Hand-over note after the customer visit

The customer is a university robotics group that studies how a small machine finds and follows a target in a pool and on the tiles beside it. They want a ball-shaped amphibious robot that walks and swims at the surface. It need not dive. They and two partner groups would take five a year.

**On land.** It walks over sills 20 mm high. On long stretches of smooth tile, with up to 2 % fall, it should glide without stepping. It carries 0.2 kg of the group's instruments.

**Afloat.** It makes at least 0.1 m/s in still water, turns on the spot, and its camera looks ahead below the surface. The students want to see the boards and their lamps while it runs.

**Size.** It goes through a round hatch 320 mm across and stands no taller than 300 mm in any stance. One person lifts it out of the water, so it weighs at most 3 kg without instruments.

**Environment.** Chlorinated pool water. IP67, that is half an hour under water with its lowest point 1 m deep.

**Power.** 7.4 V lithium packs, as the group uses elsewhere. A session lasts 30 minutes. It is charged without opening the hull.

**Safety.** Anyone beside it must be able to stop all motion by hand, and it must not restart by itself.

**Fits with.** The group's own USB camera (24 x 24 x 15 mm, M12 lens) and its processor module (70 x 46 mm, 5 V, 3 W).

**Cost.** Parts and bought-in work should stay near 3,000 euros a robot, with at most 1,000 euros of tooling in all.

**Our side.** We are a small robotics workshop with an assembly and electronics bench. Within an hour's drive we can buy moulding, casting, machining, sheet metal work, welding, 3D printing, plastics forming, rubber work, springs, circuit boards, cable sets and surface finishing.

The designer's answer:

**What the pool and the tiles ask for**

I aim at 2.26 kg for the robot but size it for 2.6, with 0.2 kg of instruments, so 27.5 N in all. When one foot is lifted, another may carry half of that, 13.7 N. For strength I take 13 N sideways as well, as if the rubber had caught; for the servos, friction of 0.6. One metre of water puts at most 0.1 bar on every seal.

**A dome on a flat deck**

A full 250 mm sphere of 2.6 kg would float only about 94 mm deep, with a camera on its middle plane some 30 mm above the water. A hemisphere on a flat plate sinks further. Plate and rim displace about 0.6 litres, legs and lift about 0.45, and the dome's lowest 32 mm the other 1.5. So the rim's underside lies about 40 mm under water and the lens about 20 mm.

The dome is clear acrylic, so camera and boards need no windows. A 6 mm sheet is formed over one hemisphere, the only large tool. The flange is then milled to 3.3 mm, routed and drilled.

The plate is milled ABS, 268 mm across and 9 mm thick at the deck. In aluminium of that thickness it would weigh about 0.65 kg more and break the 3 kg limit. Its threads and hip pockets are blind, with 1.5 mm left, so no screw inside the seal lets water in.

A 4 mm silicone sponge seals the rim. Twelve lands on the plate stop the flange when the sponge is down to 2.5 mm, whatever the screws' torque.

A failing pack could press the dome off. A relief valve opens at 0.15 bar: 0.015 MPa on the gasket's 242 mm bore is 690 N, or 57 N on each of twelve screws. Whether its 6 mm bore lets a pack's gas out fast enough to hold that pressure isn't shown, and has to be worked out before release.

**Four legs of two joints**

Each leg has an upright hip axis and a level knee axis. A third joint would add four more sealed servos, and neither walking nor steering needs it.

A hard moment for the knee is rising from the floor on four legs. The motor housing's edge lifts first; at a knee angle of 45° the foot takes over, 49 mm out from the knee and 40 mm below it. There 6.9 N makes 0.34 N m, and friction of 0.6 adds 0.17. A standing foot that scrubs under half the weight asks for more: 13.7 N x (11 + 0.6 x 63) mm = 0.67 N m. A common 6 V mini servo of about 0.35 N m would stall. I buy waterproof 7.4 V servos with steel gears: 0.94 N m stalled, 0.4 lasting. A standing hip needs 0.6 x 13.7 N x 31 mm = 0.25 N m.

Servos inside the hull would need four rotating shaft seals through the plate. With the servos outside, only their leads pass through it.

**Hips that spare their servos**

The sole of a standing foot is 135 mm below the lower hip bearing. A sideways 13 N there makes 1.76 N m, which I don't want in a servo's own bearings. So each leg hangs on a 12 mm aluminium pin in two flanged bearings, 7.1 mm apart between their middles. That gives about 260 N on the lower one, or 320 N when the foot's 13.7 N of weight, 31 mm out, adds to it, against a static rating of 425. The servo only turns the leg, through two screw heads that stand loosely in the link.

The housing and pin are turned, so that one bore serves both bearings. The fork is bent from 13 x 2.5 mm aluminium bar. The aluminium plates, links and brackets are laser-cut.

**Jets that are also feet**

Separate feet and thrusters would add mass and parts to each leg. Instead a size 130 motor stands beside each knee servo and turns an eight-bladed paddle, which dips into a straight duct. The flow reverses with the motor, and the duct's nozzle, in a rubber cap, is the foot.

At an estimated 1.5 m/s through a 6.5 mm bore, a jet gives 1000 kg/m³ x 33.2 mm² x (1.5 m/s)² = 0.075 N. Four at 45° push with 0.21 N. The drag at 0.1 m/s is about 0.1 N, for 0.02 m² of frontal area and a drag coefficient of 1.

Housings, lids and pump heads are printed in resin. Moulds for so many shapes would break the 1,000 euro limit. The rotor is sintered nylon, because it is pressed on its shaft.

**Gliding on four balls**

Driven wheels would need their own sealed drives, while the legs can push already. Fixed balls would eat into the standing clearance: it is 34 mm, so they could project only 14 mm before the sill is lost. With the knees then 43 mm up, the motor housings, which reach 40 mm below them, would all but scrape. I therefore lower four ball casters on a carriage by up to 22 mm.

One sealed stepper turns two Tr5 x 1 screws through gears of 24 and 30 teeth. With half its 0.06 N m left when running and a screw efficiency of 0.25, the lift gives 2π x 0.0375 N m / 1 mm x 0.25 = 59 N, against 27.5. The thread rises at 4°, so it holds the robot without current.

Only the two right rods guide the carriage. The left ones pass through slots, and the nuts float, so swelling resin doesn't bind.

**Packs, boards and fourteen wet leads**

Three 1500 mAh packs sit low on the deck, two for the motors and one for the logic. Each has its own charger, fed through a capped socket under the plate. Pulling a red magnetic key opens the motor rails. A latch on the upper board keeps them open, whatever the processor does, until the power knob is turned off and on; after that it still takes a new start command.

Twelve leg leads and two from the lift pass through two potted glands, seven in each. Those that move with a leg hang in loops that take up ±45° at the hip and -15 to 130° at the knee. The potting can be dug out to change a lead. A sensing cord in a gutter round the deck reports leaks.

**Building and opening it**

The plate gets its fittings, then the hip plate on posts, then the finished lift. Each leg is built on the bench and goes on with three screws. Its hip servo follows on a bracket with two. Packs, camera and boards come next. The leads are potted into the glands only after every joint has been tried. Then the dome closes the hull, a vacuum test follows, and the stop key is hung on.

**Check against the brief**

- Hatch of 320 mm: met, about 296 mm at the widest leg position.
- Height of 300 mm: met, 274 mm standing and about 276 at most, with the knees at 104°.
- Mass of 3 kg: to be reckoned again with the brakes and the instruments' mounts, for which 0.4 kg is left. Without them, hull 2.03, forks 0.18, thrusters 0.28 and carriage 0.10 make 2.59 kg. My own aim of 2.26 kg is missed.
- Sill of 20 mm: to be tested. The belly clears it, with 34 mm under the lowest screw heads. As a leg swings up, its motor housing passes 23 mm above the floor; nozzles 8 mm shorter would leave 15 mm there, and the housing would meet the sill.
- Payload of 0.2 kg: missed until the instruments have mounts of their own. Room for them has to be worked out, so that the load balances about the centre line and the upper board stays in view. The legs' strength is to be tested: rising takes 0.50 N m and a scrubbing foot 0.67, each for a moment but above the lasting 0.4. At 3.2 kg, with the instruments, their mounts and the brakes named below, it is 7.85 N x (49 + 0.6 x 40) mm = 0.57 N m and 15.7 N x (11 + 0.6 x 63) mm = 0.77 N m.
- Gliding on 2 % fall: to be tested, with the instruments balanced about the centre line. The casters are 22 mm apart and the centre of mass is about 122 mm up and 2.7 mm forward, so it tips at 6.8 %. On the fall it must stay under 0.4 m/s². Two feet hover just off the floor to catch it. The narrow base comes from the one compact caster core; if the robot tips in the test, the casters must stand further apart.
- Swimming at 0.1 m/s, turning on the spot and the camera's depth: to be tested.
- IP67 and chlorinated water: to be tested.
- Session of 30 minutes: to be tested. Two jets at their 1 A limit empty a motor pack in 45 minutes, and the logic's 1.2 A lasts 75. The brakes will draw current to stay open, and a motor pack can give only 1.5 Ah / 0.5 h = 3 A in all.
- Hand stop: missed in part. The key cuts every motor, but the legs have no brakes, so a standing robot can then sink to the floor, and a gliding one can roll on down a fall. Each knee needs a brake that grips without current, and the carriage one that holds over 0.02 x 31.4 N = 0.63 N, for 3.2 kg in all, but drags with less than 0.068 x 31.4 N = 2.1 N, where the robot tips; both have to be worked out, with 0.4 kg left for them and the instruments' mounts. That it doesn't restart by itself rests on the latch, since the processor's software alone could fail, and is to be tested.
- View of the boards: met for the upper one; the lower one shows only from the side and rear, so its lamps must go on the 34 mm that reach out behind the upper board.
- 7.4 V and closed charging: met, with two-cell packs and the capped socket.
- The group's camera and module: met in size and power. The hood is 24.4 x 15.4 mm inside for the 24 x 15 mm camera, the module has its 70 x 46 mm, and with the video link they take 5.5 W of the 5 V rail's 10 W. Where the camera's socket and the module's pins lie is assumed, and must be asked of the group before hood and upper board are ordered.
- Cost: not costed, so neither limit is shown to be kept. Printing, laser cutting, bought servos and a single forming tool serve it. Parts and bought-in work for five robots a year, brakes included, have to be priced against 3,000 euros each, and the tooling against 1,000.

Other weak spots: the thrusters' resin softens at about 55 °C, so the jets run only under water. Some two-way plugs are alike, so leads are checked before potting.

The model that follows has neither the brakes nor the instruments' mounts yet. Next:

1. Work out the brakes, so that the stop holds, and try the latch. The release waits for this.
2. Try the feet on a sill. It waits for this too.
3. Find room for the instruments and add their mounts. The release waits for these as well.
4. Get the prices, ask the group where its camera's socket and its module's pins lie, work out the relief valve's flow and run the other tests named above, also before release.

design.py (build123d, millimetres) builds the pieces and their assembly, and ends with product, the parts list, where each made piece names the folder of its shop programs. Its other words: bodies: what moves as one, the first standing still; joins: how the copies of a body hold; joints: a tree, each at 0 in the pose drawn; stops: copies that meet at the end of a range; couples: gears, screws, belts and cables; cables: drawn only; order: each copy with the way it comes from, and how far; show: about six seconds of the product at work; yearly: how many are made in a year; spec: the ratings, loads, sizes and flows of such a product; drives: what moves each axis; tools: tool points with their payload; balances: it walks, flies, swims or balances. Part 1 of 3:

FILE: design.py
"""Spherical amphibious robot: a sealed dome on four two-joint legs with water jets, and a caster lift between them."""
import math

from build123d import *


# Hull
DOME_D, DOME_WALL, DOME_FILLET = 250, 3.3, 1.5
PLATE_D, PLATE_Z, PLATE_T, RIM_T = 268, 105, 9, 5
DECK_D, DECK_Z = 241, PLATE_Z + PLATE_T  # the raised deck centres gasket and dome
GASKET_T, GASKET_SQUEEZED = 4, 2.5
LAND_L, LAND_W = 10, 5  # at each rim screw the flange lands on the plate, which sets the squeeze
FLANGE_Z = PLATE_Z + RIM_T + GASKET_SQUEEZED
RIM_PCD, RIM_SCREWS, RIM_START, RIM_M = 259, 12, 15, 2.5
BLIND_DEPTH, BLIND_THREAD = 7.5, 6.75  # M3 threads that stop short of the water
CLEAR = {2: 2.4, 2.5: 2.9, 3: 3.4, 5: 5.3}  # clearance holes by thread
PITCH = {2: 0.4, 2.5: 0.45, 3: 0.5, 5: 0.8, 10: 1.5, 12: 0.5, 20: 1.5}
PILOT_D, PILOT_DEPTH = 1.7, 8  # for the 2.2 tapping screws
LEAD_IN = 0.4  # chamfer at the mouth of each seat and pocket
GUTTER_R, GUTTER_W, BILGE_DEPTH = 114.5, 6, 4  # leak water runs into this gutter whichever way the hull leans
WELL_R, WELL_ANGLES, WELL_CORNER = (94, 108), (-30, 20), 8  # on each side it widens into a well; radii and angles of the corners' centres
PROBE_W, PROBE_H, PROBE_GAP = 3, 2, 2  # the sensing cord lies all round the gutter, but for so many degrees at the rear

# Fittings through the plate
PORT_XY = 59
GLAND_AT = [(PORT_XY, -PORT_XY), (-PORT_XY, PORT_XY)]
SENSOR_AT, RELIEF_AT = (-PORT_XY, -PORT_XY), (PORT_XY, PORT_XY)
RELIEF_BORE, RELIEF_HOLE_D, RELIEF_HOLES = 6, 3, 6  # gas from a failing pack leaves here before it can load the dome
CHARGE_AT = (-32, 97)  # the packs are charged here, with the dome on
STOP_AT, POWER_AT = (-57, 85), (-85, 57)  # under the rim between two legs, out of their reach
SMALL_PORTS = [SENSOR_AT, RELIEF_AT, CHARGE_AT, STOP_AT, POWER_AT]
COLLAR_H, KEY_POST_D, KEY_POST_H, KEY_H, KEY_TAB, KEY_TAB_T, KNOB_H, KNOB_STEM_D = 5, 11, 4, 8, 24, 3, 9, 5
GLAND_M, GLAND_BORE, GLAND_HEAD_D, GLAND_HEAD_H, GLAND_SHANK, GLAND_PLAIN = 20, 14, 26, 7, 15, 4
GLAND_RELIEF_D, GLAND_RELIEF_W = 18, 3
HOOK_D, HOOK_DEPTH = 3, 3  # hole for a hook spanner
CUP_D, CUP_T, CUP_NECK_D, CUP_NECK_H, CUP_BORE, CUP_SPIGOT, CUP_SIEVE = 26, 3, 17, 4, 12, 4, 2
CUP_Z = PLATE_Z - GLAND_HEAD_H - CUP_T - CUP_NECK_H
PORT_M, PORT_HEAD_D, PORT_HEAD_H, PORT_SHANK = 10, 16, 9, 14
PORT_PLAY, CORD, CORD_SEAT_W, CORD_SEAT_H = 0.2, 1.5, 2, 1.15  # O-ring seats
LEAD_D, LIFT_LEAD_D = 2.6, 3.5  # round jacketed leads: of servos and jets, and of the lift's motor and switch
LEAD_RING, LEAD_PLAY, LOCKNUT_T = 4.3, 0.05, 4
HIP_SPOT, KNEE_SPOT, JET_SPOT = 255, 315, 15  # where each of a leg's leads stands in its gland

# Mini servo, measured from the face of its horn
SERVO_L, SERVO_W, SERVO_H, SERVO_TOP, SERVO_BOSS = 31, 15.2, 31, 5.5, 4
SERVO_MID = SERVO_W / 2 - SERVO_L / 2
LUG_PITCH, LUG_L, LUG_UNDER, LUG_T = 37, 42, 13, 2.5
LUG_X = (SERVO_MID + LUG_PITCH / 2, SERVO_MID - LUG_PITCH / 2)
HORN_PITCH, HORN_W, HORN_T, SERVO_LEAD = 12, 4.6, 2.5, 28
HORN_BORE, HORN_BORE_DEPTH = 5, 1.3  # recess of the centre screw

# Flanged bearing F693
BRG_BORE, BRG_D, BRG_W, BRG_FLANGE_D, BRG_FLANGE_T, BRG_SHOULDER = 3, 8, 4, 9.5, 0.9, 5.6
SEAT_CHAMFER = 0.3
BRG_SEAT = 7.99  # K7 in aluminium; each flange is trapped as well
JOURNAL_D = BRG_BORE - 0.02  # slides in the inner ring

# Each leg hangs in a pair of flanged bearings F6701, which take its weight and bending; the servo only turns it
HIP_BRG_BORE, HIP_BRG_D, HIP_BRG_FLANGE_D, HIP_BRG_FLANGE_T, HIP_BRG_SHOULDER = 12, 18, 19.5, 0.8, 13.6
HIP_BRG_SEAT, HIP_JOURNAL_D, HIP_FLOAT = HIP_BRG_D - 0.01, HIP_BRG_BORE - 0.01, 0.1
HUB_D, HUB_L, HUB_FLANGE_D, HUB_FLANGE_T, HUB_SCREW_R, HUB_SCREW_ANGLES = 22, 9.5, 36, 2, 14.5, (90, 180, 270)  # the link leaves these three in a driver's reach
HUB_POCKET_D, SHIM_D, SHIM_T = HUB_D + 0.1, 14, 0.5

# Legs: name, direction, and the side on which the knee's horn lies
LEGS = [("front", -90, 1), ("right", 0, -1), ("rear", 90, 1), ("left", 180, -1)]
HIP_R, HIP_Z, FORK_Z, KNEE_R, KNEE_Z = 62, 96, 96.5, 82, 30  # the face of the horn lies clear under the link
HIP_RANGE, KNEE_RANGE = [-45, 45], [-15, 130]  # the knee: 0 swims, 58 skates beside the casters, 90 stands
SHEET_T, FIT = 2, 0.2
BRACKET_Z, BRACKET_T = HIP_Z - LUG_UNDER + LUG_T, 2.5  # it lies on the servo's lugs
HIP_PLATE_Z, HIP_PLATE_T, HIP_PLATE_W, HIP_PLATE_WINDOW, HIP_EAR_R = BRACKET_Z + BRACKET_T, 3, 72, 31, 46
BRACKET_X, BRACKET_W, BRACKET_TIP_W, BRACKET_SCREW_R, BRACKET_PITCH = (31, 77), 35, 26, 41.5, 26
LINK_HUB_D, LINK_W, LINK_T, FORK_BOLT_PITCH = 20, 32, 3, 22
LINK_TOP = FORK_Z + LINK_T
DOG_HOLE_D = 3.9  # the heads of the horn's two cap screws stand in the link as drive dogs, free endwise
HUB_BOTTOM = LINK_TOP + SHIM_T + HIP_BRG_FLANGE_T - PLATE_Z
HUB_TOP = HUB_BOTTOM + HUB_L
PIN_L, PIN_HEAD_T = SHIM_T + HUB_L + 2 * HIP_BRG_FLANGE_T + HIP_FLOAT, 0.8
PIN_SCREW_PITCH, PIN_SCREW_HEAD, PIN_THREAD, PIN_DRILL = 6.6, 5.6, 6.5, 8  # two countersunk M2.5 hold the link on the pin's end
FORK_W, FORK_H, FORK_STRIP, FORK_T, FORK_BEND_R, FORK_EYE_D, FORK_EYE_UP, FORK_HORN_D = 44, 95.5, 13, 2.5, 2.5, 6, 15, 4.5
FORK_SPARE_D, FORK_SPARE_UP = 1.5, 10  # small hole between eye and horn
HORN_Y = FORK_W / 2 - FORK_T
KNEE_BRG_Y = FORK_W / 2 + BRG_FLANGE_T - BRG_W

# Thruster, measured from the middle of the knee
WALL = 1.7
BOX_X, BOX_TOP = SERVO_W / 2 + FIT + WALL, SERVO_W / 2 + FIT + 1.5
BOX_Y = (-KNEE_BRG_Y + 0.5, HORN_Y - SERVO_TOP)
LUG_Y, LUG_BOSS_L, KNEE_NUT_Y = HORN_Y - LUG_UNDER, 5, -15.4
LUG_BOSS_W, TAB_SIZE, TAB_Z = 17, (3, 6, 7), 2
JET_X, JET_Y, JET_TOP = 17, -2, 4
MOTOR_D, MOTOR_W, MOTOR_L, MOTOR_SHAFT_D, MOTOR_SHAFT_L, MOTOR_CORNER = 20, 15, 25, 2, 13, 4  # size 130
RIB_X, RIB_PITCH, RIB_D = 15, 26, 5.8
LID_T, LID_BORE, SEAL_D, SEAL_T = 1.5, 6, 6.2, 2  # one bore takes the motor's boss and the seal
LID_RING_Z, LID_GROOVE = 2, 1.2  # O-ring 16 x 1.5, squeezed by a fifth
HEAD_Z, HEAD_H, HEAD_W, EAR_T, CROWN_H = JET_TOP + LID_T, 11.5, 14.6, 3, 0.6
CHAMBER_D, CHAMBER_H, ROTOR_D, ROTOR_H, ROTOR_LIFT, BLADES = 12, 10, 11, 8.6, 0.7, 8
ROTOR_BORE = MOTOR_SHAFT_D - 0.05  # pressed on
NOZZLE_D, NOZZLE_BORE, NOZZLE_Z, NOZZLE_OFFSET, NOZZLE_TIP = 8.5, 6.5, 11, 4.5, 61.5  # long enough for the motor's housing to swing over a 20 mm sill
SOLE_D, SOLE_BORE, SOLE_L, SOLE_T = 10.2, 8.2, 9, 1.5  # rubber cap on the nozzle; its end lies under the tip
SOLE_STOP, BARB_H, BARB_L, BARB_BACK = 1, 0.2, 2, 4.5  # it stands against a collar, and is stretched over a barb
JET_LEAD_Y, JET_LEAD_Z, JET_LEAD_BORE, JET_POTTING_L = -6, -26.7, 3.8, 12

# Caster lift
POST_XY, LIFT_W, LIFT_T, LIFT_TOP_Z, LIFT_FOOT_Z, ACCESS_D = 30, 72, 3, 55, 3, 6.5
ROD_D, ROD_X, ROD_Y, ROD_THREAD, ROD_DRILL = 4, 30, 7, 6.5, 8.5
ROD_SOCKET_D, ROD_SOCKET, ROD_SCREW_HOLE, ROD_CHAMFER, TOMMY_D = ROD_D + 0.02, 1.5, 2.6, 0.15, 1.5  # the rods stand in sockets, and are held by a tommy pin
LIFT_GAP = LIFT_TOP_Z - LIFT_FOOT_Z - LIFT_T
ROD_L = LIFT_GAP + 2 * ROD_SOCKET
BUSH_BORE, BUSH_SEAT, BUSH_D, BUSH_L, BUSH_BOSS_D = 4.1, 5.5, 5.56, 6, 9  # two bushes on each of the two right rods guide the carriage
ROD_SLOT_L, ROD_SLOT_W = 5.6, 4.4  # the left rods pass through slots, so the resin is free to swell
MODULE, PINION_TEETH, WHEEL_TEETH, BACKLASH = 1, 24, 30, 0.15
GEAR_Z, GEAR_W, GEAR_HUB_D, GEAR_H, SET_SCREW_Z = 59, 3, 20, 10, 6.5
SCREW_Y, SCREW_D, SCREW_LEAD, END_FLOAT = MODULE * (PINION_TEETH + WHEEL_TEETH) / 2, 5, 1, 0.2
NUT_D, NUT_FLANGE_D, NUT_FLANGE_T, NUT_PITCH, NUT_HOLE_D = 8, 18, 2, 13.5, 3.5
SLEEVE_BORE, SLEEVE_D, SLEEVE_L = 2.3, 3, 2.2  # the nuts' screws seat on these, so each nut floats and follows its screw
NUT_SEAT_D = NUT_D + NUT_HOLE_D - SLEEVE_D + 0.1
MOTOR_PLATE_Z, MOTOR_PLATE_L, MOTOR_PLATE_W = 70, 70, 31
STEPPER_W, STEPPER_L, STEPPER_PITCH, STEPPER_PILOT, STEPPER_SHAFT, STEPPER_SHAFT_L = 28.2, 31.5, 23, 22, 5, 20  # NEMA 11
STEPPER_LEAD_Y, LEAD_NOTCH_X, LEAD_NOTCH_W = -5, 26, 7  # its lead passes a notch in the hip plate
SHAFT_FLAT = 0.5
CARRIAGE_Z, CARRIAGE_T, CARRIAGE_BOSS_H, CASTER_XY, CASTER_D, CASTER_TOP, BALL_D, BALL_Z = 28, 7, 6, 11, 12, 14, 8, 5
CASTER_SCREW_L, CASTER_THREAD, CASTER_CAP_D, CASTER_CAP_H = 25, 4, 9, 2
CORE_BORE = 15  # lightens and drains the carriage
LIFT_WINDOW, LIFT_WINDOW_X = (14, 24), 16  # lightens the top plate
LIFT_RANGE = [CARRIAGE_Z + CARRIAGE_T + CARRIAGE_BOSS_H - LIFT_TOP_Z, CARRIAGE_Z - LIFT_FOOT_Z - LIFT_T]
HOME_AT, HOME_M, HOME_Z, HOME_L, MAGNET_D, MAGNET_T, MAGNET_DEPTH = (-23, 20), 5, 50, 16, 6, 3, 3.5

# On the deck
PACK_L, PACK_W, PACK_H, PACK_R, PACK_TURNS = 84, 28, 16, 63, (-90, 0, 180)
HOLDER_WALL, HOLDER_FLOOR, HOLDER_SINK, HOLDER_H, HOLDER_PITCH, STRAP_W, STRAP_T = 2, 5.5, 1.5, 22, 60, 12, 1
FLOOR_WINDOWS = [(0, 10), (16, 17), (38.5, 6)]  # middle and length, on both sides
CAMERA_Y, CAMERA_W, CAMERA_L, LENS_UP = -94, 24, 15, 12
HOOD_W, HOOD_L, HOOD_H, HOOD_EAR_X, HOOD_EAR_Y, FOOT_T = 34, 20, 27, 21, -5.5, 2
PAD_T, PAD_SQUEEZED = 1.5, 1  # foam between camera and hood
VIDEO_AT, VIDEO_SIZE, VIDEO_HOLES = (-26.5, -89.5), (15, 9, 63), (-12, -19)
VIDEO_CAP = 3.5
SACHET_AT = (10, 92)
BOARD_T, BOARD_XY, BOARD_HOLE = 1.6, 38, 3.2
DRIVER_W, DRIVER_Z, BOARD_GAP = 88, DECK_Z + 10, 30
DRIVER_TAIL = 35  # it reaches out behind the carrier, where a hand gets at the packs' plugs and the chargers stay cool
CARRIER_L, CARRIER_W, CARRIER_Z = 110, 90, DRIVER_Z + BOARD_T + BOARD_GAP
DRIVER_TOP, CARRIER_TOP = DRIVER_Z + BOARD_T, CARRIER_Z + BOARD_T
XH_PITCH, XH_H, XT30_PITCH, XT30_H, TERMINAL_PITCH, HEADER_PITCH = 2.5, 9.8, 5, 15, 3.5, 2.54
USB_L, SIGNAL_WAYS = 21, 13
DEPTH_WAYS = 5  # one way is empty: the 3.3 V sensor's plug is too wide for the video link's 5 V header
SOC_AT, SOC_L, SOC_W, SOC_ROWS, SOC_PINS, SOC_UP = (-6, 6), 70, 46, 38.1, 20, 11
IMU_AT, RADIO_AT, UPRIGHT_PINS = (-14, -27), (21, -27), 6


def turned(angle, x, y):
    """A point of a leg's plan, in the robot's plan."""
    c, s = math.cos(math.radians(angle)), math.sin(math.radians(angle))
    return round(x * c - y * s, 3), round(x * s + y * c, 3)


def corners(x, y):
    return [(x, y), (-x, y), (-x, -y), (x, -y)]


# Plugs on the boards: x, y and the direction of the row
SERVO_PLUGS = [(*turned(a, BOARD_XY, hand * y), a + 90) for _, a, hand in LEGS for y in (25, 13)]
JET_PLUGS = [(*turned(a, BOARD_XY, hand * 2), a + 90) for _, a, hand in LEGS]
PACK_PLUGS = [(s * 36, 55, 90) for s in (1, -1)]
SIGNAL_PLUGS = [(4, -25, 0), (-4, 25, 180)]
STEPPER_PLUG, HOME_PLUG, STOP_PLUG, CHARGE_PLUG = (38, 20, 90), (-38, -20, 270), (22, 38, 180), (0, 48, 180)
TERMINALS = [(-8, -40, 0), (50, 2, 90)]
LOGIC_PLUG, CAMERA_PLUG, VIDEO_PLUG, DEPTH_PLUG, PROBE_PLUG = (39, -20, 90), (48, -38, 0), (-49, -24, 90), (-49, -6.75, 90), (-49, 11.25, 90)
POWER_PLUG, LOGIC_CHARGE_PLUG = (-49, 24, 90), (38, 24, 90)

# Holes of the mid-plate
RIM_ANGLES = [RIM_START + k * 360 / RIM_SCREWS for k in range(RIM_SCREWS)]
RIM_HOLES = [turned(a, RIM_PCD / 2, 0) for a in RIM_ANGLES]
HIP_AXES = [turned(a, HIP_R, 0) for _, a, _ in LEGS]
HUB_HOLES = [turned(a, HUB_SCREW_R, 0) for a in HUB_SCREW_ANGLES]
HUB_SCREWS = [turned(a, HIP_R + x, y) for _, a, _ in LEGS for x, y in HUB_HOLES]
PIN_HOLES, DOG_HOLES = [(0, s * PIN_SCREW_PITCH / 2) for s in (-1, 1)], [(s * HORN_PITCH / 2, 0) for s in (-1, 1)]
POSTS, RODS, BOARD_POSTS, CASTERS = corners(POST_XY, POST_XY), corners(ROD_X, ROD_Y), corners(BOARD_XY, BOARD_XY), corners(CASTER_XY, CASTER_XY)
GUIDE_RODS, FREE_RODS = ([(x, y) for x, y in RODS if x * side > 0] for side in (1, -1))
LEAD_SCREWS = [(0, -SCREW_Y), (0, SCREW_Y)]
HOLDER_HOLES = [turned(a, PACK_R, s * HOLDER_PITCH / 2) for a in PACK_TURNS for s in (-1, 1)]
FOOT_HOLES = [(s * HOOD_EAR_X, CAMERA_Y + HOOD_EAR_Y) for s in (-1, 1)] + [(VIDEO_AT[0] + x, VIDEO_AT[1]) for x in VIDEO_HOLES]
DECK_HOLES, UNDER_HOLES = BOARD_POSTS + HOLDER_HOLES + FOOT_HOLES, POSTS + HUB_SCREWS
PORTS = [(at, GLAND_M) for at in GLAND_AT] + [(at, PORT_M) for at in SMALL_PORTS]
BRACKET_LUG_HOLES = [(HIP_R + x, 0) for x in LUG_X]
BRACKET_HOLES = [(BRACKET_SCREW_R, s * BRACKET_PITCH / 2) for s in (-1, 1)]
HIP_LUG_HOLES, HIP_PLATE_HOLES = ([turned(a, *at) for _, a, _ in LEGS for at in holes] for holes in (BRACKET_LUG_HOLES, BRACKET_HOLES))

# A gland takes the leads of two legs round one of the lift's
LEAD_SPOTS = [turned(a + hand * spot, LEAD_RING, 0) for _, a, hand in LEGS[:2] for spot in (HIP_SPOT, KNEE_SPOT, JET_SPOT)]

UP, DOWN = (Align.CENTER, Align.CENTER, Align.MIN), (Align.CENTER, Align.CENTER, Align.MAX)


def mouths(body, radius, axis, level):
    """The round edges of that radius which lie at that level along the axis."""
    return body.edges().filter_by(GeomType.CIRCLE).filter_by_position(axis, level - 0.01, level + 0.01).filter_by(lambda edge: abs(edge.radius - radius) < 0.001)


def across(y):
    """A sketch plane at y whose x and y are the piece's x and z; it extrudes toward -y."""
    return Plane.XZ.offset(-y)


def spun(points):
    """A solid turned about z from a profile of (radius, z)."""
    with BuildPart() as body:
        with BuildSketch(Plane.XZ):
            Polygon(*points, align=None)
        revolve(axis=Axis.Z)
    return body.part


# ---------------------------------------------------------------- hull

def make_dome():
    r = DOME_D / 2
    with BuildPart() as dome:
        with BuildSketch(Plane.XZ) as section:
            with BuildLine():
                outer = RadiusArc((r, DOME_WALL), (0, r + DOME_WALL), -r)
                inner = RadiusArc((r - DOME_WALL, DOME_WALL), (0, r), DOME_WALL - r)
                Line(outer @ 1, inner @ 1)
                RadiusArc(inner @ 0, (r, 0), -DOME_WALL)
                Polyline((r, 0), (PLATE_D / 2, 0), (PLATE_D / 2, DOME_WALL), outer @ 0)
            make_face()
            fillet(section.vertices().sort_by_distance((r, DOME_WALL, 0))[0], DOME_FILLET)
        revolve(axis=Axis.Z)
        with Locations(*RIM_HOLES):
            Cylinder(CLEAR[RIM_M] / 2, DOME_WALL, align=UP, mode=Mode.SUBTRACT)
    return dome.part


def make_gasket():
    with BuildPart() as gasket:
        with BuildSketch():
            Circle(PLATE_D / 2)
            Circle(DECK_D / 2 + 0.5, mode=Mode.SUBTRACT)
            with PolarLocations(RIM_PCD / 2, RIM_SCREWS, RIM_START):
                SlotOverall(LAND_L + FIT, LAND_W + FIT, rotation=90, mode=Mode.SUBTRACT)
        extrude(amount=GASKET_T)
    return gasket.part


def make_mid_plate():
    with BuildPart() as plate:
        Cylinder(PLATE_D / 2, RIM_T, align=UP)
        Cylinder(DECK_D / 2, PLATE_T, align=UP)
        with BuildSketch(Plane.XY.offset(RIM_T)):
            with PolarLocations(RIM_PCD / 2, RIM_SCREWS, RIM_START):
                SlotOverall(LAND_L, LAND_W, rotation=90)
        extrude(amount=GASKET_SQUEEZED)
        with Locations(*RIM_HOLES):
            Cylinder(CLEAR[RIM_M] / 2, PLATE_T, align=UP, mode=Mode.SUBTRACT)
        for at, d in PORTS:
            with Locations(at):
                Cylinder((d + PORT_PLAY) / 2, PLATE_T, align=UP, mode=Mode.SUBTRACT)
                Cylinder(d / 2 + CORD_SEAT_W, CORD_SEAT_H, align=UP, mode=Mode.SUBTRACT)
        with Locations(*HIP_AXES):  # blind seats of the hip housings
            Cylinder(HUB_POCKET_D / 2, BLIND_DEPTH, align=UP, mode=Mode.SUBTRACT)
        chamfer(mouths(plate, HUB_POCKET_D / 2, Axis.Z, 0) + mouths(plate, DECK_D / 2, Axis.Z, PLATE_T) + mouths(plate, PLATE_D / 2, Axis.Z, 0), LEAD_IN)
        with BuildSketch(Plane.XY.offset(PLATE_T)):  # the two wells, then the gutter
            with BuildLine():
                near, far = (CenterArc((0, 0), r, WELL_ANGLES[0], WELL_ANGLES[1] - WELL_ANGLES[0]) for r in WELL_R)
                Line(near @ 0, far @ 0)
                Line(near @ 1, far @ 1)
            make_face()
            offset(amount=WELL_CORNER)
            mirror(about=Plane.YZ)
        extrude(amount=BILGE_DEPTH, dir=(0, 0, -1), mode=Mode.SUBTRACT)
        with BuildSketch(Plane.XY.offset(PLATE_T)):
            Circle(GUTTER_R + GUTTER_W / 2)
            Circle(GUTTER_R - GUTTER_W / 2, mode=Mode.SUBTRACT)
        extrude(amount=-BILGE_DEPTH, mode=Mode.SUBTRACT)
        with Locations(*UNDER_HOLES):
            Cylinder(1.5, BLIND_DEPTH, align=UP, mode=Mode.SUBTRACT)
        with Locations(*[(x, y, PLATE_T) for x, y in DECK_HOLES]):
            Cylinder(1.5, BLIND_DEPTH, align=DOWN, mode=Mode.SUBTRACT)
    return plate.part


def make_gland():
    """Bulkhead for seven leads, M20 x 1.5."""
    r, bore, head, relief, edge = GLAND_M / 2, GLAND_BORE / 2, GLAND_HEAD_D / 2, GLAND_RELIEF_D / 2, 0.5
    with BuildPart() as gland:
        add(spun([(bore, -GLAND_HEAD_H), (head - edge, -GLAND_HEAD_H), (head, edge - GLAND_HEAD_H), (head, 0), (r, 0), (r, GLAND_PLAIN), (relief, GLAND_PLAIN),
                  (relief, GLAND_PLAIN + GLAND_RELIEF_W), (r, GLAND_PLAIN + GLAND_RELIEF_W), (r, GLAND_SHANK - 1), (r - 1, GLAND_SHANK), (bore, GLAND_SHANK)]))
        with BuildSketch(Plane.YZ.offset(head)):
            with Locations((0, -GLAND_HEAD_H / 2)):
                Circle(HOOK_D / 2)
        extrude(amount=-HOOK_DEPTH, mode=Mode.SUBTRACT)
    return gland.part


def make_gland_cup():
    """The white mouth of the gland: its sieve spaces the leads and holds the potting in while it sets."""
    top, spigot, bore = CUP_NECK_H + CUP_T, (GLAND_BORE - FIT) / 2, CUP_BORE / 2
    end = top + CUP_SPIGOT
    with BuildPart() as cup:
        add(spun([(bore + 1, 0), (CUP_NECK_D / 2 - 0.5, 0), (CUP_NECK_D / 2, 0.5), (CUP_NECK_D / 2, CUP_NECK_H), (CUP_D / 2 - 1, CUP_NECK_H), (CUP_D / 2, CUP_NECK_H + 1),
                  (CUP_D / 2, top), (spigot, top), (spigot, end - 0.3), (spigot - 0.3, end), (0, end), (0, end - CUP_SIEVE), (bore, end - CUP_SIEVE), (bore, 1)]))
        for spots, d in (([(0, 0)], LIFT_LEAD_D + FIT), (LEAD_SPOTS, LEAD_D + FIT)):
            with Locations(*spots):
                Hole(d / 2)
            chamfer(mouths(cup, d / 2, Axis.Z, end - CUP_SIEVE), 0.25)
    return cup.part


def make_potting():
    with BuildPart() as potting:
        with BuildSketch():
            Circle(GLAND_BORE / 2 - 0.02)
            Circle((LIFT_LEAD_D + LEAD_PLAY) / 2, mode=Mode.SUBTRACT)
            with Locations(*LEAD_SPOTS):
                Circle((LEAD_D + LEAD_PLAY) / 2, mode=Mode.SUBTRACT)
        extrude(amount=GLAND_HEAD_H + GLAND_SHANK - CUP_SPIGOT)
    return potting.part


def make_jet_potting():
    with BuildPart() as potting:
        with BuildSketch(Plane.YZ):
            Circle(JET_LEAD_BORE / 2 - 0.02)
            Circle((LEAD_D + LEAD_PLAY) / 2, mode=Mode.SUBTRACT)
        extrude(amount=JET_POTTING_L)
    return potting.part


def make_bulkhead(head):
    """Body of a bought M10 fitting; its head lies under z = 0."""
    with BuildPart() as body:
        Cylinder(PORT_HEAD_D / 2, head, align=DOWN)
        chamfer(body.edges().sort_by(Axis.Z)[0], 0.6)
        Cylinder(PORT_M / 2, PORT_SHANK, align=UP)
    return body.part


def make_depth_sensor():
    with BuildPart() as sensor:
        add(make_bulkhead(PORT_HEAD_H))
        with Locations((0, 0, -PORT_HEAD_H)):
            Cylinder(1.7, 3, align=UP, mode=Mode.SUBTRACT)
    return sensor.part


def make_relief_valve():
    """Drawn shut: the bore ends on the poppet, and the ring of holes opens behind it."""
    with BuildPart() as valve:
        add(make_bulkhead(PORT_HEAD_H))
        Cylinder(RELIEF_BORE / 2, PORT_SHANK, align=UP, mode=Mode.SUBTRACT)
        with Locations((0, 0, -PORT_HEAD_H / 2)):
            Cylinder(RELIEF_BORE / 2 + 1, RELIEF_HOLE_D + 1, mode=Mode.SUBTRACT)
            with PolarLocations(PORT_HEAD_D / 2, RELIEF_HOLES):
                Cylinder(RELIEF_HOLE_D / 2, PORT_HEAD_D - RELIEF_BORE, rotation=(0, 90, 0), mode=Mode.SUBTRACT)
        with BuildSketch(Plane.XY.offset(-PORT_HEAD_H)):  # socket of the cartridge
            RegularPolygon(2.5, 6, major_radius=False)
        extrude(amount=1.8, mode=Mode.SUBTRACT)
    return valve.part


def fluted(d):
    """Outline of a cap or knob that fingers turn."""
    with BuildSketch() as outline:
        Circle(d / 2)
        with PolarLocations(d / 2 + 0.4, 12):
            Circle(0.9, mode=Mode.SUBTRACT)
    return outline.sketch


def make_charge_socket():
    """With its sealing cap screwed on."""
    with BuildPart() as socket:
        add(make_bulkhead(COLLAR_H))
        with BuildSketch(Plane.XY.offset(-COLLAR_H)):
            add(fluted(PORT_HEAD_D - 2))
        extrude(amount=-8)
    return socket.part


def make_stop_switch():
    """The key's magnet holds it on this tapered post of magnetic steel, and holds the contact shut."""
    with BuildPart() as switch:
        add(make_bulkhead(COLLAR_H))
        with Locations((0, 0, -COLLAR_H)):
            Cone(KEY_POST_D / 2 - 1, KEY_POST_D / 2, KEY_POST_H, align=DOWN)
    return switch.part


def make_stop_key():
    """Red cap with a finger tab that reaches the rim; it comes off whichever way the tab is pulled."""
    with BuildPart() as key:
        Cylinder(PORT_HEAD_D / 2, KEY_H, align=DOWN)
        with BuildSketch(Plane.XY.offset(-KEY_H)):
            with Locations((KEY_TAB / 2, 0)):
                SlotCenterToCenter(KEY_TAB, PORT_HEAD_D)
            with Locations((KEY_TAB, 0)):  # eye for a lanyard
                Circle(PORT_HEAD_D / 4, mode=Mode.SUBTRACT)
        extrude(amount=KEY_TAB_T)
        chamfer(key.edges().group_by(Axis.Z)[0], 0.6)
        Cone(KEY_POST_D / 2 - 1 + FIT, KEY_POST_D / 2 + FIT, KEY_POST_H, align=DOWN, mode=Mode.SUBTRACT)
        Cylinder(MAGNET_D / 2 + 0.1, KEY_POST_H + MAGNET_T, align=DOWN, mode=Mode.SUBTRACT)
    return key.part


def make_power_switch():
    with BuildPart() as switch:
        add(make_bulkhead(COLLAR_H))
        Cylinder(KNOB_STEM_D / 2 + 0.02, COLLAR_H, align=DOWN, mode=Mode.SUBTRACT)
    return switch.part


def make_power_knob():
    with BuildPart() as knob:
        with BuildSketch(Plane.XY.offset(-FIT)):
            add(fluted(PORT_HEAD_D))
        extrude(amount=FIT - KNOB_H)
        with Locations((0, 0, COLLAR_H)):
            Cylinder(KNOB_STEM_D / 2, COLLAR_H + FIT, align=DOWN)
    return knob.part


# ---------------------------------------------------------------- legs

def make_servo():
    with BuildPart() as case:
        with BuildSketch(Plane.XY.offset(-SERVO_H)):
            with Locations((SERVO_MID, 0)):
                RectangleRounded(SERVO_L, SERVO_W, 1.5)
        extrude(amount=SERVO_H - SERVO_TOP)
        chamfer(case.edges().group_by(Axis.Z)[0] + case.edges().group_by(Axis.Z)[-1], 0.6)
        for seam in (5, 15):  # joints of the three case parts
            with BuildSketch(Plane.XY.offset(seam - SERVO_H)):
                with Locations((SERVO_MID, 0)):
                    Rectangle(SERVO_L + 1, SERVO_W + 1)
                    RectangleRounded(SERVO_L - 0.5, SERVO_W - 0.5, 1.25, mode=Mode.SUBTRACT)
            extrude(amount=0.4, mode=Mode.SUBTRACT)
        with BuildSketch(Plane.XY.offset(-LUG_UNDER)):
            with Locations((SERVO_MID, 0)):
                RectangleRounded(LUG_L, SERVO_W - 3, 2)
            with Locations(*[(x, 0) for x in LUG_X]):
                Circle(CLEAR[2] / 2, mode=Mode.SUBTRACT)
        extrude(amount=LUG_T)
        with Locations((0, 0, -SERVO_TOP)):
            Cylinder(5.5, SERVO_TOP - SERVO_BOSS, align=UP)
        with Locations((0, 0, -SERVO_BOSS)):
            Cylinder(2.55, 8, align=DOWN, mode=Mode.SUBTRACT)
        with Locations((SERVO_MID, 0, -SERVO_H)):  # case screws
            with GridLocations(SERVO_L - 5, SERVO_W - 5, 2, 2):
                Cylinder(1.4, 0.8, align=UP, mode=Mode.SUBTRACT)
    return case.part


def make_servo_horn():
    """Output shaft with its two-armed aluminium horn and centre screw."""
    with BuildPart() as horn:
        with BuildSketch():
            SlotCenterToCenter(HORN_PITCH, HORN_W)
            Circle(4)
            with GridLocations(HORN_PITCH, 0, 2, 1):
                Circle(1, mode=Mode.SUBTRACT)
        extrude(amount=-HORN_T)
        Cylinder(4, SERVO_BOSS - 0.1, align=DOWN)
        Cylinder(2.5, SERVO_BOSS + 7.9, align=DOWN)
        Cylinder(HORN_BORE / 2, HORN_BORE_DEPTH, align=DOWN, mode=Mode.SUBTRACT)
        with BuildSketch(Plane.XY.offset(-HORN_BORE_DEPTH)):
            RegularPolygon(0.75, 6, major_radius=False)
        extrude(amount=-1, mode=Mode.SUBTRACT)
    return horn.part


def make_hip_plate():
    """Hangs on the four posts; each leg's bracket is screwed under one pair of its ears."""
    with BuildPart() as plate:
        with BuildSketch() as outline:
            Rectangle(HIP_PLATE_W, HIP_PLATE_W)
            Rectangle(2 * HIP_EAR_R, BRACKET_W)
            Rectangle(BRACKET_W, 2 * HIP_EAR_R)
            with PolarLocations(HIP_R + SERVO_MID, 4):  # room for the inner ends of the servos' cases
                Rectangle(LUG_L + 3, SERVO_W + 2, mode=Mode.SUBTRACT)
            Rectangle(HIP_PLATE_WINDOW, HIP_PLATE_WINDOW, mode=Mode.SUBTRACT)
            with Locations((0, STEPPER_LEAD_Y)):
                Rectangle(LEAD_NOTCH_X, LEAD_NOTCH_W, align=(Align.MIN, Align.CENTER), mode=Mode.SUBTRACT)
            fillet(outline.vertices(), 2.5)
            with Locations(*POSTS):
                Circle(CLEAR[3] / 2, mode=Mode.SUBTRACT)
            with Locations(*HIP_PLATE_HOLES):
                Circle(1.5, mode=Mode.SUBTRACT)
        extrude(amount=HIP_PLATE_T)
    return plate.part


def make_hip_bracket():
    """Carries one hip servo; the play of its two screws lets it line up with the hip's bearings.

    The servo comes from below, horn first, so that its lead never passes the window."""
    near, far = HIP_R + SERVO_MID - SERVO_L / 2 - FIT, HIP_R + (HORN_PITCH + HORN_W) / 2 + FIT
    (root, tip), wide, narrow = BRACKET_X, BRACKET_W / 2, BRACKET_TIP_W / 2
    with BuildPart() as bracket:
        with BuildSketch() as outline:
            Polygon((root, -wide), (HIP_EAR_R, -wide), (tip, -narrow), (tip, narrow), (HIP_EAR_R, wide), (root, wide), align=None)
            fillet(outline.vertices(), 4)
            with Locations(((near + far) / 2, 0)):
                RectangleRounded(far - near, SERVO_W + 2 * FIT, 1, mode=Mode.SUBTRACT)
            with Locations(*BRACKET_HOLES):
                Circle(CLEAR[3] / 2, mode=Mode.SUBTRACT)
            with Locations(*BRACKET_LUG_HOLES):
                Circle(1, mode=Mode.SUBTRACT)
        extrude(amount=BRACKET_T)
    return bracket.part


def make_hip_link():
    reach, hub = KNEE_R - HIP_R, LINK_HUB_D / 2
    with BuildPart() as link:
        with BuildSketch() as outline:
            with BuildLine():
                Polyline((0, -hub), (reach - FORK_STRIP / 2, -LINK_W / 2), (reach + FORK_STRIP / 2, -LINK_W / 2), (reach + FORK_STRIP / 2, LINK_W / 2), (reach - FORK_STRIP / 2, LINK_W / 2), (0, hub))
                ThreePointArc((0, hub), (-hub, 0), (0, -hub))
            make_face()
            fillet(outline.vertices().filter_by_position(Axis.X, 1, 2 * reach), 3)
            with Locations(*DOG_HOLES):
                Circle(DOG_HOLE_D / 2, mode=Mode.SUBTRACT)
            with Locations((reach, FORK_BOLT_PITCH / 2), (reach, -FORK_BOLT_PITCH / 2)):
                Circle(CLEAR[3] / 2, mode=Mode.SUBTRACT)
        extrude(amount=LINK_T)
        chamfer(mouths(link, DOG_HOLE_D / 2, Axis.Z, 0), SEAT_CHAMFER)
        with Locations(*[Location((x, y, 0), (180, 0, 0)) for x, y in PIN_HOLES]):
            CounterSinkHole(CLEAR[2.5] / 2, PIN_SCREW_HEAD / 2, LINK_T, counter_sink_angle=90)
    return link.part


def make_hip_pin():
    """Drops through both F6701 bearings and hangs by its head; the link is screwed against its end."""
    with BuildPart() as pin:
        Cylinder(HIP_JOURNAL_D / 2, PIN_L, align=UP)
        chamfer(mouths(pin, HIP_JOURNAL_D / 2, Axis.Z, 0), SEAT_CHAMFER)
        with Locations((0, 0, PIN_L)):
            Cylinder(HIP_BRG_SHOULDER / 2, PIN_HEAD_T, align=UP)
        with Locations(*PIN_HOLES):
            Cylinder(1.25, PIN_DRILL, align=UP, mode=Mode.SUBTRACT)
    return pin.part


def make_hip_housing():
    """Round boss under the mid-plate, with its flange at z = 0; an F6701 bearing is pressed into each end of its bore."""
    with BuildPart() as housing:
        with Locations((0, 0, HUB_BOTTOM)):
            Cylinder(HUB_D / 2, HUB_L, align=UP)
        Cylinder(HUB_FLANGE_D / 2, HUB_FLANGE_T, align=DOWN)
        Hole(HIP_BRG_SEAT / 2)
        chamfer([edge for d in (HUB_D, HIP_BRG_SEAT) for z in (HUB_BOTTOM, HUB_TOP) for edge in mouths(housing, d / 2, Axis.Z, z)], SEAT_CHAMFER)
        with Locations(*HUB_HOLES):
            Hole(CLEAR[3] / 2)
    return housing.part


def make_fork():
    """U of flat bar, hanging from z = 0: the horn goes on its +y arm, the F693 bearing in the other."""
    knee = KNEE_Z - FORK_Z
    with BuildPart() as fork:
        with BuildSketch(Plane.YZ) as section:
            Rectangle(FORK_W, FORK_H, align=(Align.CENTER, Align.MAX))
            fillet(section.vertices().group_by(Axis.Y)[-1], FORK_BEND_R + FORK_T)
            with Locations((0, -FORK_T - FORK_H)):
                RectangleRounded(2 * HORN_Y, 2 * FORK_H, FORK_BEND_R, mode=Mode.SUBTRACT)
        extrude(amount=FORK_STRIP / 2, both=True)
        with GridLocations(0, FORK_BOLT_PITCH, 1, 2):
            Cylinder(CLEAR[3] / 2, FORK_T, align=DOWN, mode=Mode.SUBTRACT)
        with BuildSketch(across(FORK_W / 2)):
            with Locations((0, knee + FORK_EYE_UP)):
                Circle(FORK_EYE_D / 2)
        extrude(amount=FORK_W, mode=Mode.SUBTRACT)
        with BuildSketch(across(FORK_W / 2)):
            with Locations((0, knee)):
                Circle(FORK_HORN_D / 2)
                with GridLocations(0, HORN_PITCH, 1, 2):
                    Circle(CLEAR[2] / 2)
            with Locations((0, knee + FORK_SPARE_UP)):
                Circle(FORK_SPARE_D / 2)
        extrude(amount=FORK_T, mode=Mode.SUBTRACT)
        with BuildSketch(across(-HORN_Y)):
            with Locations((0, knee)):
                Circle(BRG_SEAT / 2)
        extrude(amount=FORK_T, mode=Mode.SUBTRACT)
        chamfer(mouths(fork, BRG_SEAT / 2, Axis.Y, -FORK_W / 2), SEAT_CHAMFER)
    return fork.part


def motor_outline(more):
    """The flatted can of the 130 motor, grown all round."""
    with BuildSketch() as can:
        Circle(MOTOR_D / 2 + more)
        Rectangle(MOTOR_W + 2 * more, 2 * MOTOR_D, mode=Mode.INTERSECT)
        fillet(can.vertices(), MOTOR_CORNER + more)
    return can.sketch


def jet_outline():
    """Plan of the motor's box with its two screw ribs, about the motor's axis."""
    with BuildSketch() as plan:
        add(motor_outline(WALL))
        with Locations((RIB_X - JET_X, 0)):
            SlotCenterToCenter(RIB_PITCH, RIB_D, rotation=90)
    return plan.sketch


RIBS = [(RIB_X - JET_X, s * RIB_PITCH / 2) for s in (-1, 1)]


def make_housing(hand):
    """Holds the knee servo and the jet motor; it turns about y."""
    floor, pocket = -KNEE_Z, HORN_Y - SERVO_H - FIT
    with BuildPart() as housing:
        with BuildSketch(Plane.XY.offset(floor)):
            with Locations((0, sum(BOX_Y) / 2)):
                RectangleRounded(2 * BOX_X, BOX_Y[1] - BOX_Y[0], 1)
        extrude(amount=BOX_TOP - floor)
        with BuildSketch(Plane.XY.offset(floor)):
            with Locations((JET_X, JET_Y)):
                add(jet_outline())
        extrude(amount=JET_TOP - floor)
        with BuildSketch(across(LUG_Y)):  # boss behind the upper lug
            with Locations((0, LUG_X[0] - 2)):
                RectangleRounded(LUG_BOSS_W, 10, 2.5)
        extrude(amount=LUG_BOSS_L)
        with Locations((-BOX_X, BOX_Y[1] - 1, TAB_Z)):  # tab on the back wall
            Box(*TAB_SIZE, align=(Align.MAX, Align.MAX, Align.MIN))
        with BuildSketch(across(BOX_Y[0])):  # shoulder for the bearing's inner ring
            Circle(BRG_SHOULDER / 2)
        extrude(amount=KNEE_BRG_Y + BOX_Y[0])
        with BuildSketch(across(BOX_Y[1])):  # the servo slides in from the horn's side
            with Locations((0, SERVO_MID)):
                Rectangle(SERVO_W + 2 * FIT, SERVO_L + 2 * FIT)
        extrude(amount=BOX_Y[1] - pocket, mode=Mode.SUBTRACT)
        with BuildSketch(across(BOX_Y[1])):
            Rectangle(SERVO_W + 2 * FIT, 3 * KNEE_Z)
        extrude(amount=BOX_Y[1] - LUG_Y, mode=Mode.SUBTRACT)
        with BuildSketch(across(LUG_Y)):
            with Locations((0, LUG_X[1])):
                Circle(PILOT_D / 2)
        extrude(amount=PILOT_DEPTH, mode=Mode.SUBTRACT)
        with BuildSketch(across(LUG_Y)):  # the servo's lead passes upright through this open slot as the servo slides in; the upper lug's bolt then lies in it
            Rectangle(LEAD_D + FIT, KNEE_Z, align=(Align.CENTER, Align.MIN))
        extrude(amount=LUG_BOSS_L, mode=Mode.SUBTRACT)
        with BuildSketch(across(pocket)):  # trap for the knee's nut
            RegularPolygon(2.85, 6, major_radius=False)
        extrude(amount=pocket - KNEE_NUT_Y, mode=Mode.SUBTRACT)
        with BuildSketch(across(pocket)):
            Circle(1.6)
        extrude(amount=KNEE_BRG_Y, mode=Mode.SUBTRACT)
        with Locations((-4, pocket, SERVO_W / 2 + FIT)):  # way for the servo's lead and the jet's intake
            Box(BOX_X + 4, LUG_Y - LUG_BOSS_L - pocket, 3, align=Align.MIN, mode=Mode.SUBTRACT)
        with BuildSketch(Plane.XY.offset(BOX_TOP)):  # the motor drops in from above
            with Locations((JET_X, JET_Y)):
                add(motor_outline(FIT))
        extrude(amount=-BOX_TOP - MOTOR_L, mode=Mode.SUBTRACT)
        for z, more in ((JET_TOP - LEAD_IN, FIT), (JET_TOP, FIT + LEAD_IN)):  # its lead-in
            with BuildSketch(Plane.XY.offset(z)):
                with Locations((JET_X, JET_Y)):
                    add(motor_outline(more))
        loft(ruled=True, mode=Mode.SUBTRACT)
        with BuildSketch(Plane.XY):  # lead-in for the servo
            with Locations((0, BOX_Y[1] - LEAD_IN)):
                Trapezoid(SERVO_W + 2 * (FIT + LEAD_IN), LEAD_IN, 45, rotation=180, align=(Align.CENTER, Align.MAX))
        extrude(amount=KNEE_Z, both=True, mode=Mode.SUBTRACT)
        with BuildSketch(Plane.XY.offset(-MOTOR_L)):  # room for its end boss and tags
            with Locations((JET_X, JET_Y)):
                SlotOverall(16, 10.6, rotation=90)
        extrude(amount=-3.3, mode=Mode.SUBTRACT)
        with BuildSketch(Plane.YZ.offset(JET_X)):  # the motor's lead is pushed in here, soldered on outside the pocket, drawn back and potted
            with Locations((JET_LEAD_Y, JET_LEAD_Z)):
                Circle(JET_LEAD_BORE / 2)
        extrude(amount=-JET_X - BOX_X, mode=Mode.SUBTRACT)
        with Locations((JET_X, JET_Y, JET_TOP)):
            with Locations(*RIBS):
                Cylinder(PILOT_D / 2, PILOT_DEPTH, align=DOWN, mode=Mode.SUBTRACT)
        if hand < 0:
            mirror(about=Plane.XZ, mode=Mode.REPLACE)
    return housing.part


def make_housing_a():
    return make_housing(1)


def make_housing_b():
    return make_housing(-1)


def lid_outline():
    """The jet's plan, less what would meet the servo's box."""
    with BuildSketch() as plan:
        add(jet_outline())
        with Locations((BOX_X + FIT - JET_X, 0)):
            Rectangle(MOTOR_D, 2 * RIB_PITCH, align=(Align.MAX, Align.CENTER), mode=Mode.SUBTRACT)
        with Locations(*RIBS):
            Circle(CLEAR[2] / 2, mode=Mode.SUBTRACT)
    return plan.sketch


def make_motor_lid():
    """Plugs the housing with an O-ring, under the pump's two screws; it holds the motor down and carries the shaft seal."""
    with BuildPart() as lid:
        with BuildSketch(Plane.XY.offset(JET_TOP)):
            add(lid_outline())
        extrude(amount=LID_T)
        with BuildSketch():  # spigot
            add(motor_outline(FIT / 2))
        extrude(amount=HEAD_Z)
        chamfer(lid.edges().group_by(Axis.Z)[0], LEAD_IN)
        with BuildSketch(Plane.XY.offset(LID_RING_Z)):
            add(motor_outline(FIT))
            add(motor_outline(FIT - LID_GROOVE), mode=Mode.SUBTRACT)
        extrude(amount=CORD_SEAT_W / 2, both=True, mode=Mode.SUBTRACT)
        Hole(LID_BORE / 2)
        chamfer(mouths(lid, LID_BORE / 2, Axis.Z, HEAD_Z), SEAT_CHAMFER)
    return lid.part


def make_lid_ring():
    """The O-ring as it lies round the lid's spigot."""
    path = motor_outline(FIT - LID_GROOVE / 2).wire()
    with BuildPart() as ring:
        with BuildSketch(Plane(path @ 0, z_dir=path % 0)):
            Circle(CORD / 2)
        sweep(path=path)
    return ring.part

def make_pump_head(hand):
    """Rotor chamber with the duct that runs past it; the nozzle is also the foot."""
    back, duct = -HEAD_W / 2, (-NOZZLE_OFFSET, NOZZLE_Z - HEAD_Z)
    with BuildPart() as head:
        with BuildSketch() as plan:
            with Locations((0, HEAD_W / 2)):
                Rectangle(HEAD_W, HEAD_W / 2 + NOZZLE_OFFSET + NOZZLE_D / 2 + 0.7, align=(Align.CENTER, Align.MAX))
            fillet(plan.vertices().group_by(Axis.Y)[-1], CHAMBER_D / 2)
            fillet(plan.vertices().group_by(Axis.Y)[0], 1)
        extrude(amount=HEAD_H - CROWN_H)
        Cylinder(HEAD_W / 2 - FIT, HEAD_H, align=UP)  # round crown over the rotor
        chamfer(head.edges().group_by(Axis.Z)[-1], CROWN_H / 2)
        with BuildSketch():
            add(lid_outline())
        extrude(amount=EAR_T)
        with BuildSketch(Plane.YZ):
            with Locations(duct):
                Circle(NOZZLE_D / 2)
        extrude(amount=NOZZLE_TIP - JET_X)
        chamfer(head.edges().sort_by(Axis.X)[-1], SEAT_CHAMFER / 2)
        with Locations(Plane((NOZZLE_TIP - JET_X, *duct), z_dir=(-1, 0, 0))):  # barb and collar for the rubber cap
            with Locations((0, 0, BARB_BACK)):
                Cone(NOZZLE_D / 2 - BARB_H, NOZZLE_D / 2 + BARB_H, 2 * BARB_L, align=DOWN)
            with Locations((0, 0, SOLE_L - SOLE_T)):
                Cylinder(SOLE_D / 2, SOLE_STOP, align=UP)
        with BuildSketch(Plane.YZ.offset(back)):
            with Locations(duct):
                Circle(NOZZLE_BORE / 2)
        extrude(amount=NOZZLE_TIP, mode=Mode.SUBTRACT)
        Cylinder(CHAMBER_D / 2, CHAMBER_H, align=UP, mode=Mode.SUBTRACT)
        chamfer(mouths(head, CHAMBER_D / 2, Axis.Z, 0), SEAT_CHAMFER)
        if hand < 0:
            mirror(about=Plane.XZ, mode=Mode.REPLACE)
    return head.part


def make_pump_head_a():
    return make_pump_head(1)


def make_pump_head_b():
    return make_pump_head(-1)


def make_foot_sleeve():
    """End cap, standing on its sole; the end is punched to the nozzle's bore."""
    with BuildPart() as cap:
        Cylinder(SOLE_D / 2, SOLE_L, align=UP)
        fillet(cap.edges().group_by(Axis.Z)[0], SOLE_T / 2)
        Hole(NOZZLE_BORE / 2)
        with Locations((0, 0, SOLE_T)):
            Cylinder(SOLE_BORE / 2, SOLE_L, align=UP, mode=Mode.SUBTRACT)
    return cap.part


def flatted(d, flat):
    """Section of a shaft with a flat toward +x."""
    with BuildSketch() as section:
        Circle(d / 2)
        with Locations((d / 2 - flat, 0)):
            Rectangle(d, d, align=(Align.MIN, Align.CENTER), mode=Mode.SUBTRACT)
    return section.sketch


def make_rotor():
    with BuildPart() as rotor:
        with BuildSketch():
            Circle(2.3)
            with PolarLocations(ROTOR_D / 4, BLADES):
                Rectangle(ROTOR_D / 2, 0.8)
            Circle(ROTOR_BORE / 2, mode=Mode.SUBTRACT)
        extrude(amount=ROTOR_H)
        chamfer(mouths(rotor, ROTOR_BORE / 2, Axis.Z, 0), SEAT_CHAMFER)
    return rotor.part


def make_jet_motor():
    with BuildPart() as motor:
        with BuildSketch():
            add(motor_outline(0))
        extrude(amount=-MOTOR_L)
        Cylinder((LID_BORE - 0.04) / 2, 1.6, align=UP)
        Cylinder(5, MOTOR_L + 2, align=DOWN)
        with Locations((0, 0, 1.6)):
            Cylinder(MOTOR_SHAFT_D / 2 + 0.02, MOTOR_L + 1.7, align=DOWN, mode=Mode.SUBTRACT)
    return motor.part


def make_jet_shaft():
    """Plain all along, with a long lead-in for the seal's lip."""
    r = MOTOR_SHAFT_D / 2
    return spun([(0, -MOTOR_L), (r, -MOTOR_L), (r, MOTOR_SHAFT_L - 0.7), (r - 0.3, MOTOR_SHAFT_L), (0, MOTOR_SHAFT_L)])


def make_shaft(d, flat, start, step, end):
    """A motor's shaft along z, flatted from step to end."""
    with BuildPart() as shaft:
        with BuildSketch(Plane.XY.offset(start)):
            Circle(d / 2)
        extrude(amount=step - start)
        with BuildSketch(Plane.XY.offset(step)):
            add(flatted(d, flat))
        extrude(amount=end - step)
    return shaft.part


def make_ring(bore, outside, height):
    """Washer, shim, bush, sleeve, shaft seal, magnet or reed sensor."""
    with BuildPart() as ring:
        Cylinder(outside / 2, height, align=UP)
        if bore:
            Cylinder(bore / 2, height, align=UP, mode=Mode.SUBTRACT)
    return ring.part


def make_bearing_outer(bore, d, flange_d, flange_t):
    """Outer ring with its seals, the flange on z = 0 and the body above."""
    low, high, rim, lip, race = -flange_t, BRG_W - flange_t, d / 2 - 0.8, bore / 2 + 0.62, bore / 2 + 1.02
    return spun([(rim, low), (flange_d / 2, low), (flange_d / 2, 0), (d / 2, 0), (d / 2, high), (rim, high), (rim, high - 0.3), (lip, high - 0.3), (lip, high - 0.7),
                 (race, high - 0.7), (race, low + 0.7), (lip, low + 0.7), (lip, low + 0.3), (rim, low + 0.3)])


def make_bearing_inner(bore, flange_t):
    """The seals run in its two steps."""
    low, high, step, race = -flange_t, BRG_W - flange_t, bore / 2 + 0.6, bore / 2 + 1
    return spun([(bore / 2, low), (step, low), (step, low + 0.72), (race, low + 0.72), (race, high - 0.72), (step, high - 0.72), (step, high), (bore / 2, high)])


# ---------------------------------------------------------------- caster lift

def lift_outline():
    """What the lift's top and foot plates share: rod holes and seats for two F693 bearings."""
    with BuildSketch() as plan:
        RectangleRounded(LIFT_W, LIFT_W, 4)
        with Locations(*RODS):
            Circle(ROD_SCREW_HOLE / 2, mode=Mode.SUBTRACT)
        with Locations(*LEAD_SCREWS):
            Circle(BRG_SEAT / 2, mode=Mode.SUBTRACT)
    return plan.sketch


def make_lift_top():
    with BuildPart() as plate:
        with BuildSketch():
            add(lift_outline())
            with Locations(*POSTS):
                Circle(CLEAR[3] / 2, mode=Mode.SUBTRACT)
            with Locations(HOME_AT):
                Circle(CLEAR[HOME_M] / 2, mode=Mode.SUBTRACT)
            Circle(ACCESS_D / 2, mode=Mode.SUBTRACT)  # the stepper's shaft runs through
            with GridLocations(2 * LIFT_WINDOW_X, 0, 2, 1):
                RectangleRounded(*LIFT_WINDOW, 4, mode=Mode.SUBTRACT)
        extrude(amount=LIFT_T)
        with Locations(*RODS):
            Cylinder(ROD_SOCKET_D / 2, ROD_SOCKET, align=UP, mode=Mode.SUBTRACT)
        chamfer(mouths(plate, BRG_SEAT / 2, Axis.Z, 0) + mouths(plate, ROD_SOCKET_D / 2, Axis.Z, 0), SEAT_CHAMFER)
    return plate.part


def make_lift_foot():
    window = 2 * CASTER_XY + CASTER_D + 2
    with BuildPart() as plate:
        with BuildSketch():
            add(lift_outline())
            RectangleRounded(window, window, CASTER_D / 2 + 1, mode=Mode.SUBTRACT)
            with Locations(*POSTS):  # the key reaches the top plate's screws through these
                Circle(ACCESS_D / 2, mode=Mode.SUBTRACT)
        extrude(amount=LIFT_T)
        with Locations(*[(x, y, LIFT_T) for x, y in RODS]):
            Cylinder(ROD_SOCKET_D / 2, ROD_SOCKET, align=DOWN, mode=Mode.SUBTRACT)
        chamfer(mouths(plate, BRG_SEAT / 2, Axis.Z, LIFT_T) + mouths(plate, ROD_SOCKET_D / 2, Axis.Z, LIFT_T), SEAT_CHAMFER)
    return plate.part


def make_motor_plate():
    with BuildPart() as plate:
        with BuildSketch():
            RectangleRounded(MOTOR_PLATE_L, MOTOR_PLATE_W, 3)
            Circle(STEPPER_PILOT / 2 + 0.1, mode=Mode.SUBTRACT)  # NEMA 11
            with GridLocations(STEPPER_PITCH, STEPPER_PITCH, 2, 2):
                Circle(CLEAR[2.5] / 2, mode=Mode.SUBTRACT)
            with Locations(*RODS):
                Circle(CLEAR[2.5] / 2, mode=Mode.SUBTRACT)
        extrude(amount=SHEET_T)
    return plate.part


def make_guide_rod():
    with BuildPart() as rod:
        Cylinder(ROD_D / 2, ROD_L, align=UP)
        chamfer(rod.edges().filter_by(GeomType.CIRCLE), ROD_CHAMFER)
        Cylinder(1.25, ROD_DRILL, align=UP, mode=Mode.SUBTRACT)
        with Locations((0, 0, ROD_L)):
            Cylinder(1.25, ROD_DRILL, align=DOWN, mode=Mode.SUBTRACT)
        with Locations((0, 0, ROD_L / 2)):
            Cylinder(TOMMY_D / 2, 2 * ROD_D, rotation=(0, 90, 0), mode=Mode.SUBTRACT)
    return rod.part


NUT_HOLES = [(x + s * NUT_PITCH / 2, y) for x, y in LEAD_SCREWS for s in (-1, 1)]


def make_carriage():
    post, top = CARRIAGE_Z - CASTER_TOP, CARRIAGE_T + CARRIAGE_BOSS_H
    with BuildPart() as carriage:
        with BuildSketch():
            RectangleRounded(LIFT_W, LIFT_W, 4)
        extrude(amount=CARRIAGE_T)
        with Locations(*CASTERS):
            Cylinder(CASTER_D / 2, post, align=DOWN)
            Cylinder(CASTER_D / 2, top - CASTER_CAP_H, align=UP)
            Cylinder(CASTER_CAP_D / 2, top, align=UP)
        Cylinder(CASTER_XY, post - 2, align=DOWN)  # the core ties the four posts together
        Hole(CORE_BORE / 2)
        with Locations(*[(x, y, top) for x, y in CASTERS]):
            CounterBoreHole(CLEAR[3] / 2, 3.1, top + post + CASTER_THREAD - CASTER_SCREW_L)
        with Locations(*RODS):
            Cylinder(BUSH_BOSS_D / 2, top, align=UP)
        with Locations(*GUIDE_RODS):
            Hole(BUSH_SEAT / 2)
        with BuildSketch():
            with Locations(*FREE_RODS):
                SlotOverall(ROD_SLOT_L, ROD_SLOT_W)
        extrude(amount=top, mode=Mode.SUBTRACT)
        chamfer([edge for edge in carriage.edges(Select.LAST) if edge.bounding_box().size.Z < 0.01], SEAT_CHAMFER)
        with Locations(*POSTS):
            Hole(ACCESS_D / 2)
        with Locations(*LEAD_SCREWS):
            Hole(NUT_SEAT_D / 2)
            Cylinder(BRG_FLANGE_D / 2 + 0.4, BRG_FLANGE_T + 0.2, align=UP, mode=Mode.SUBTRACT)
        with Locations(*[(x, y, CARRIAGE_T) for x, y in NUT_HOLES]):
            Cylinder(PILOT_D / 2, 5.2, align=DOWN, mode=Mode.SUBTRACT)
        with Locations((*HOME_AT, CARRIAGE_T)):  # the 6 x 3 magnet lies here, sealed in under its epoxy
            Cylinder(MAGNET_D / 2 + 0.1, MAGNET_DEPTH, align=DOWN, mode=Mode.SUBTRACT)
        chamfer(mouths(carriage, MAGNET_D / 2 + 0.1, Axis.Z, CARRIAGE_T) + mouths(carriage, NUT_SEAT_D / 2, Axis.Z, CARRIAGE_T), SEAT_CHAMFER)
        chamfer(mouths(carriage, BUSH_SEAT / 2, Axis.Z, 0) + mouths(carriage, BUSH_SEAT / 2, Axis.Z, top), SEAT_CHAMFER)
    return carriage.part


def make_gear(teeth, bore):
    """Spur gear, 20 deg involute, with an M3 set screw in its hub."""
    pitch, pressure = MODULE * teeth / 2, math.radians(20)
    base, root, tip = pitch * math.cos(pressure), pitch - 1.25 * MODULE, pitch + MODULE
    involute = lambda a: math.tan(a) - a
    half = lambda r: (math.pi * MODULE / 2 - BACKLASH) / (2 * pitch) + involute(pressure) - involute(math.acos(min(base / r, 1)))
    polar = lambda r, a: (r * math.cos(a), r * math.sin(a))
    flank, step = [max(base, root) + (tip - max(base, root)) * k / 4 for k in range(5)], 2 * math.pi / teeth
    with BuildPart() as gear:
        with BuildSketch():
            with BuildLine():
                for middle in (k * step for k in range(teeth)):
                    for side in (-1, 1):
                        Line(polar(root, middle + side * half(root)), polar(flank[0], middle + side * half(root)))
                        Spline(*[polar(r, middle + side * half(r)) for r in flank])
                    ThreePointArc(polar(tip, middle - half(tip)), polar(tip, middle), polar(tip, middle + half(tip)))
                    ThreePointArc(polar(root, middle + half(root)), polar(root, middle + step / 2), polar(root, middle + step - half(root)))
            make_face()
        extrude(amount=GEAR_W)
        Cylinder(GEAR_HUB_D / 2, GEAR_H, align=UP)
        Hole(bore / 2)
        chamfer(mouths(gear, bore / 2, Axis.Z, 0) + mouths(gear, bore / 2, Axis.Z, GEAR_H) + mouths(gear, GEAR_HUB_D / 2, Axis.Z, GEAR_H), SEAT_CHAMFER)
        with BuildSketch(Plane.YZ):
            with Locations((0, SET_SCREW_Z)):
                Circle(1.5)
        extrude(amount=GEAR_HUB_D, mode=Mode.SUBTRACT)
    return gear.part


def make_pinion():
    return make_gear(PINION_TEETH, STEPPER_SHAFT)


def make_wheel():
    return make_gear(WHEEL_TEETH, BRG_BORE)
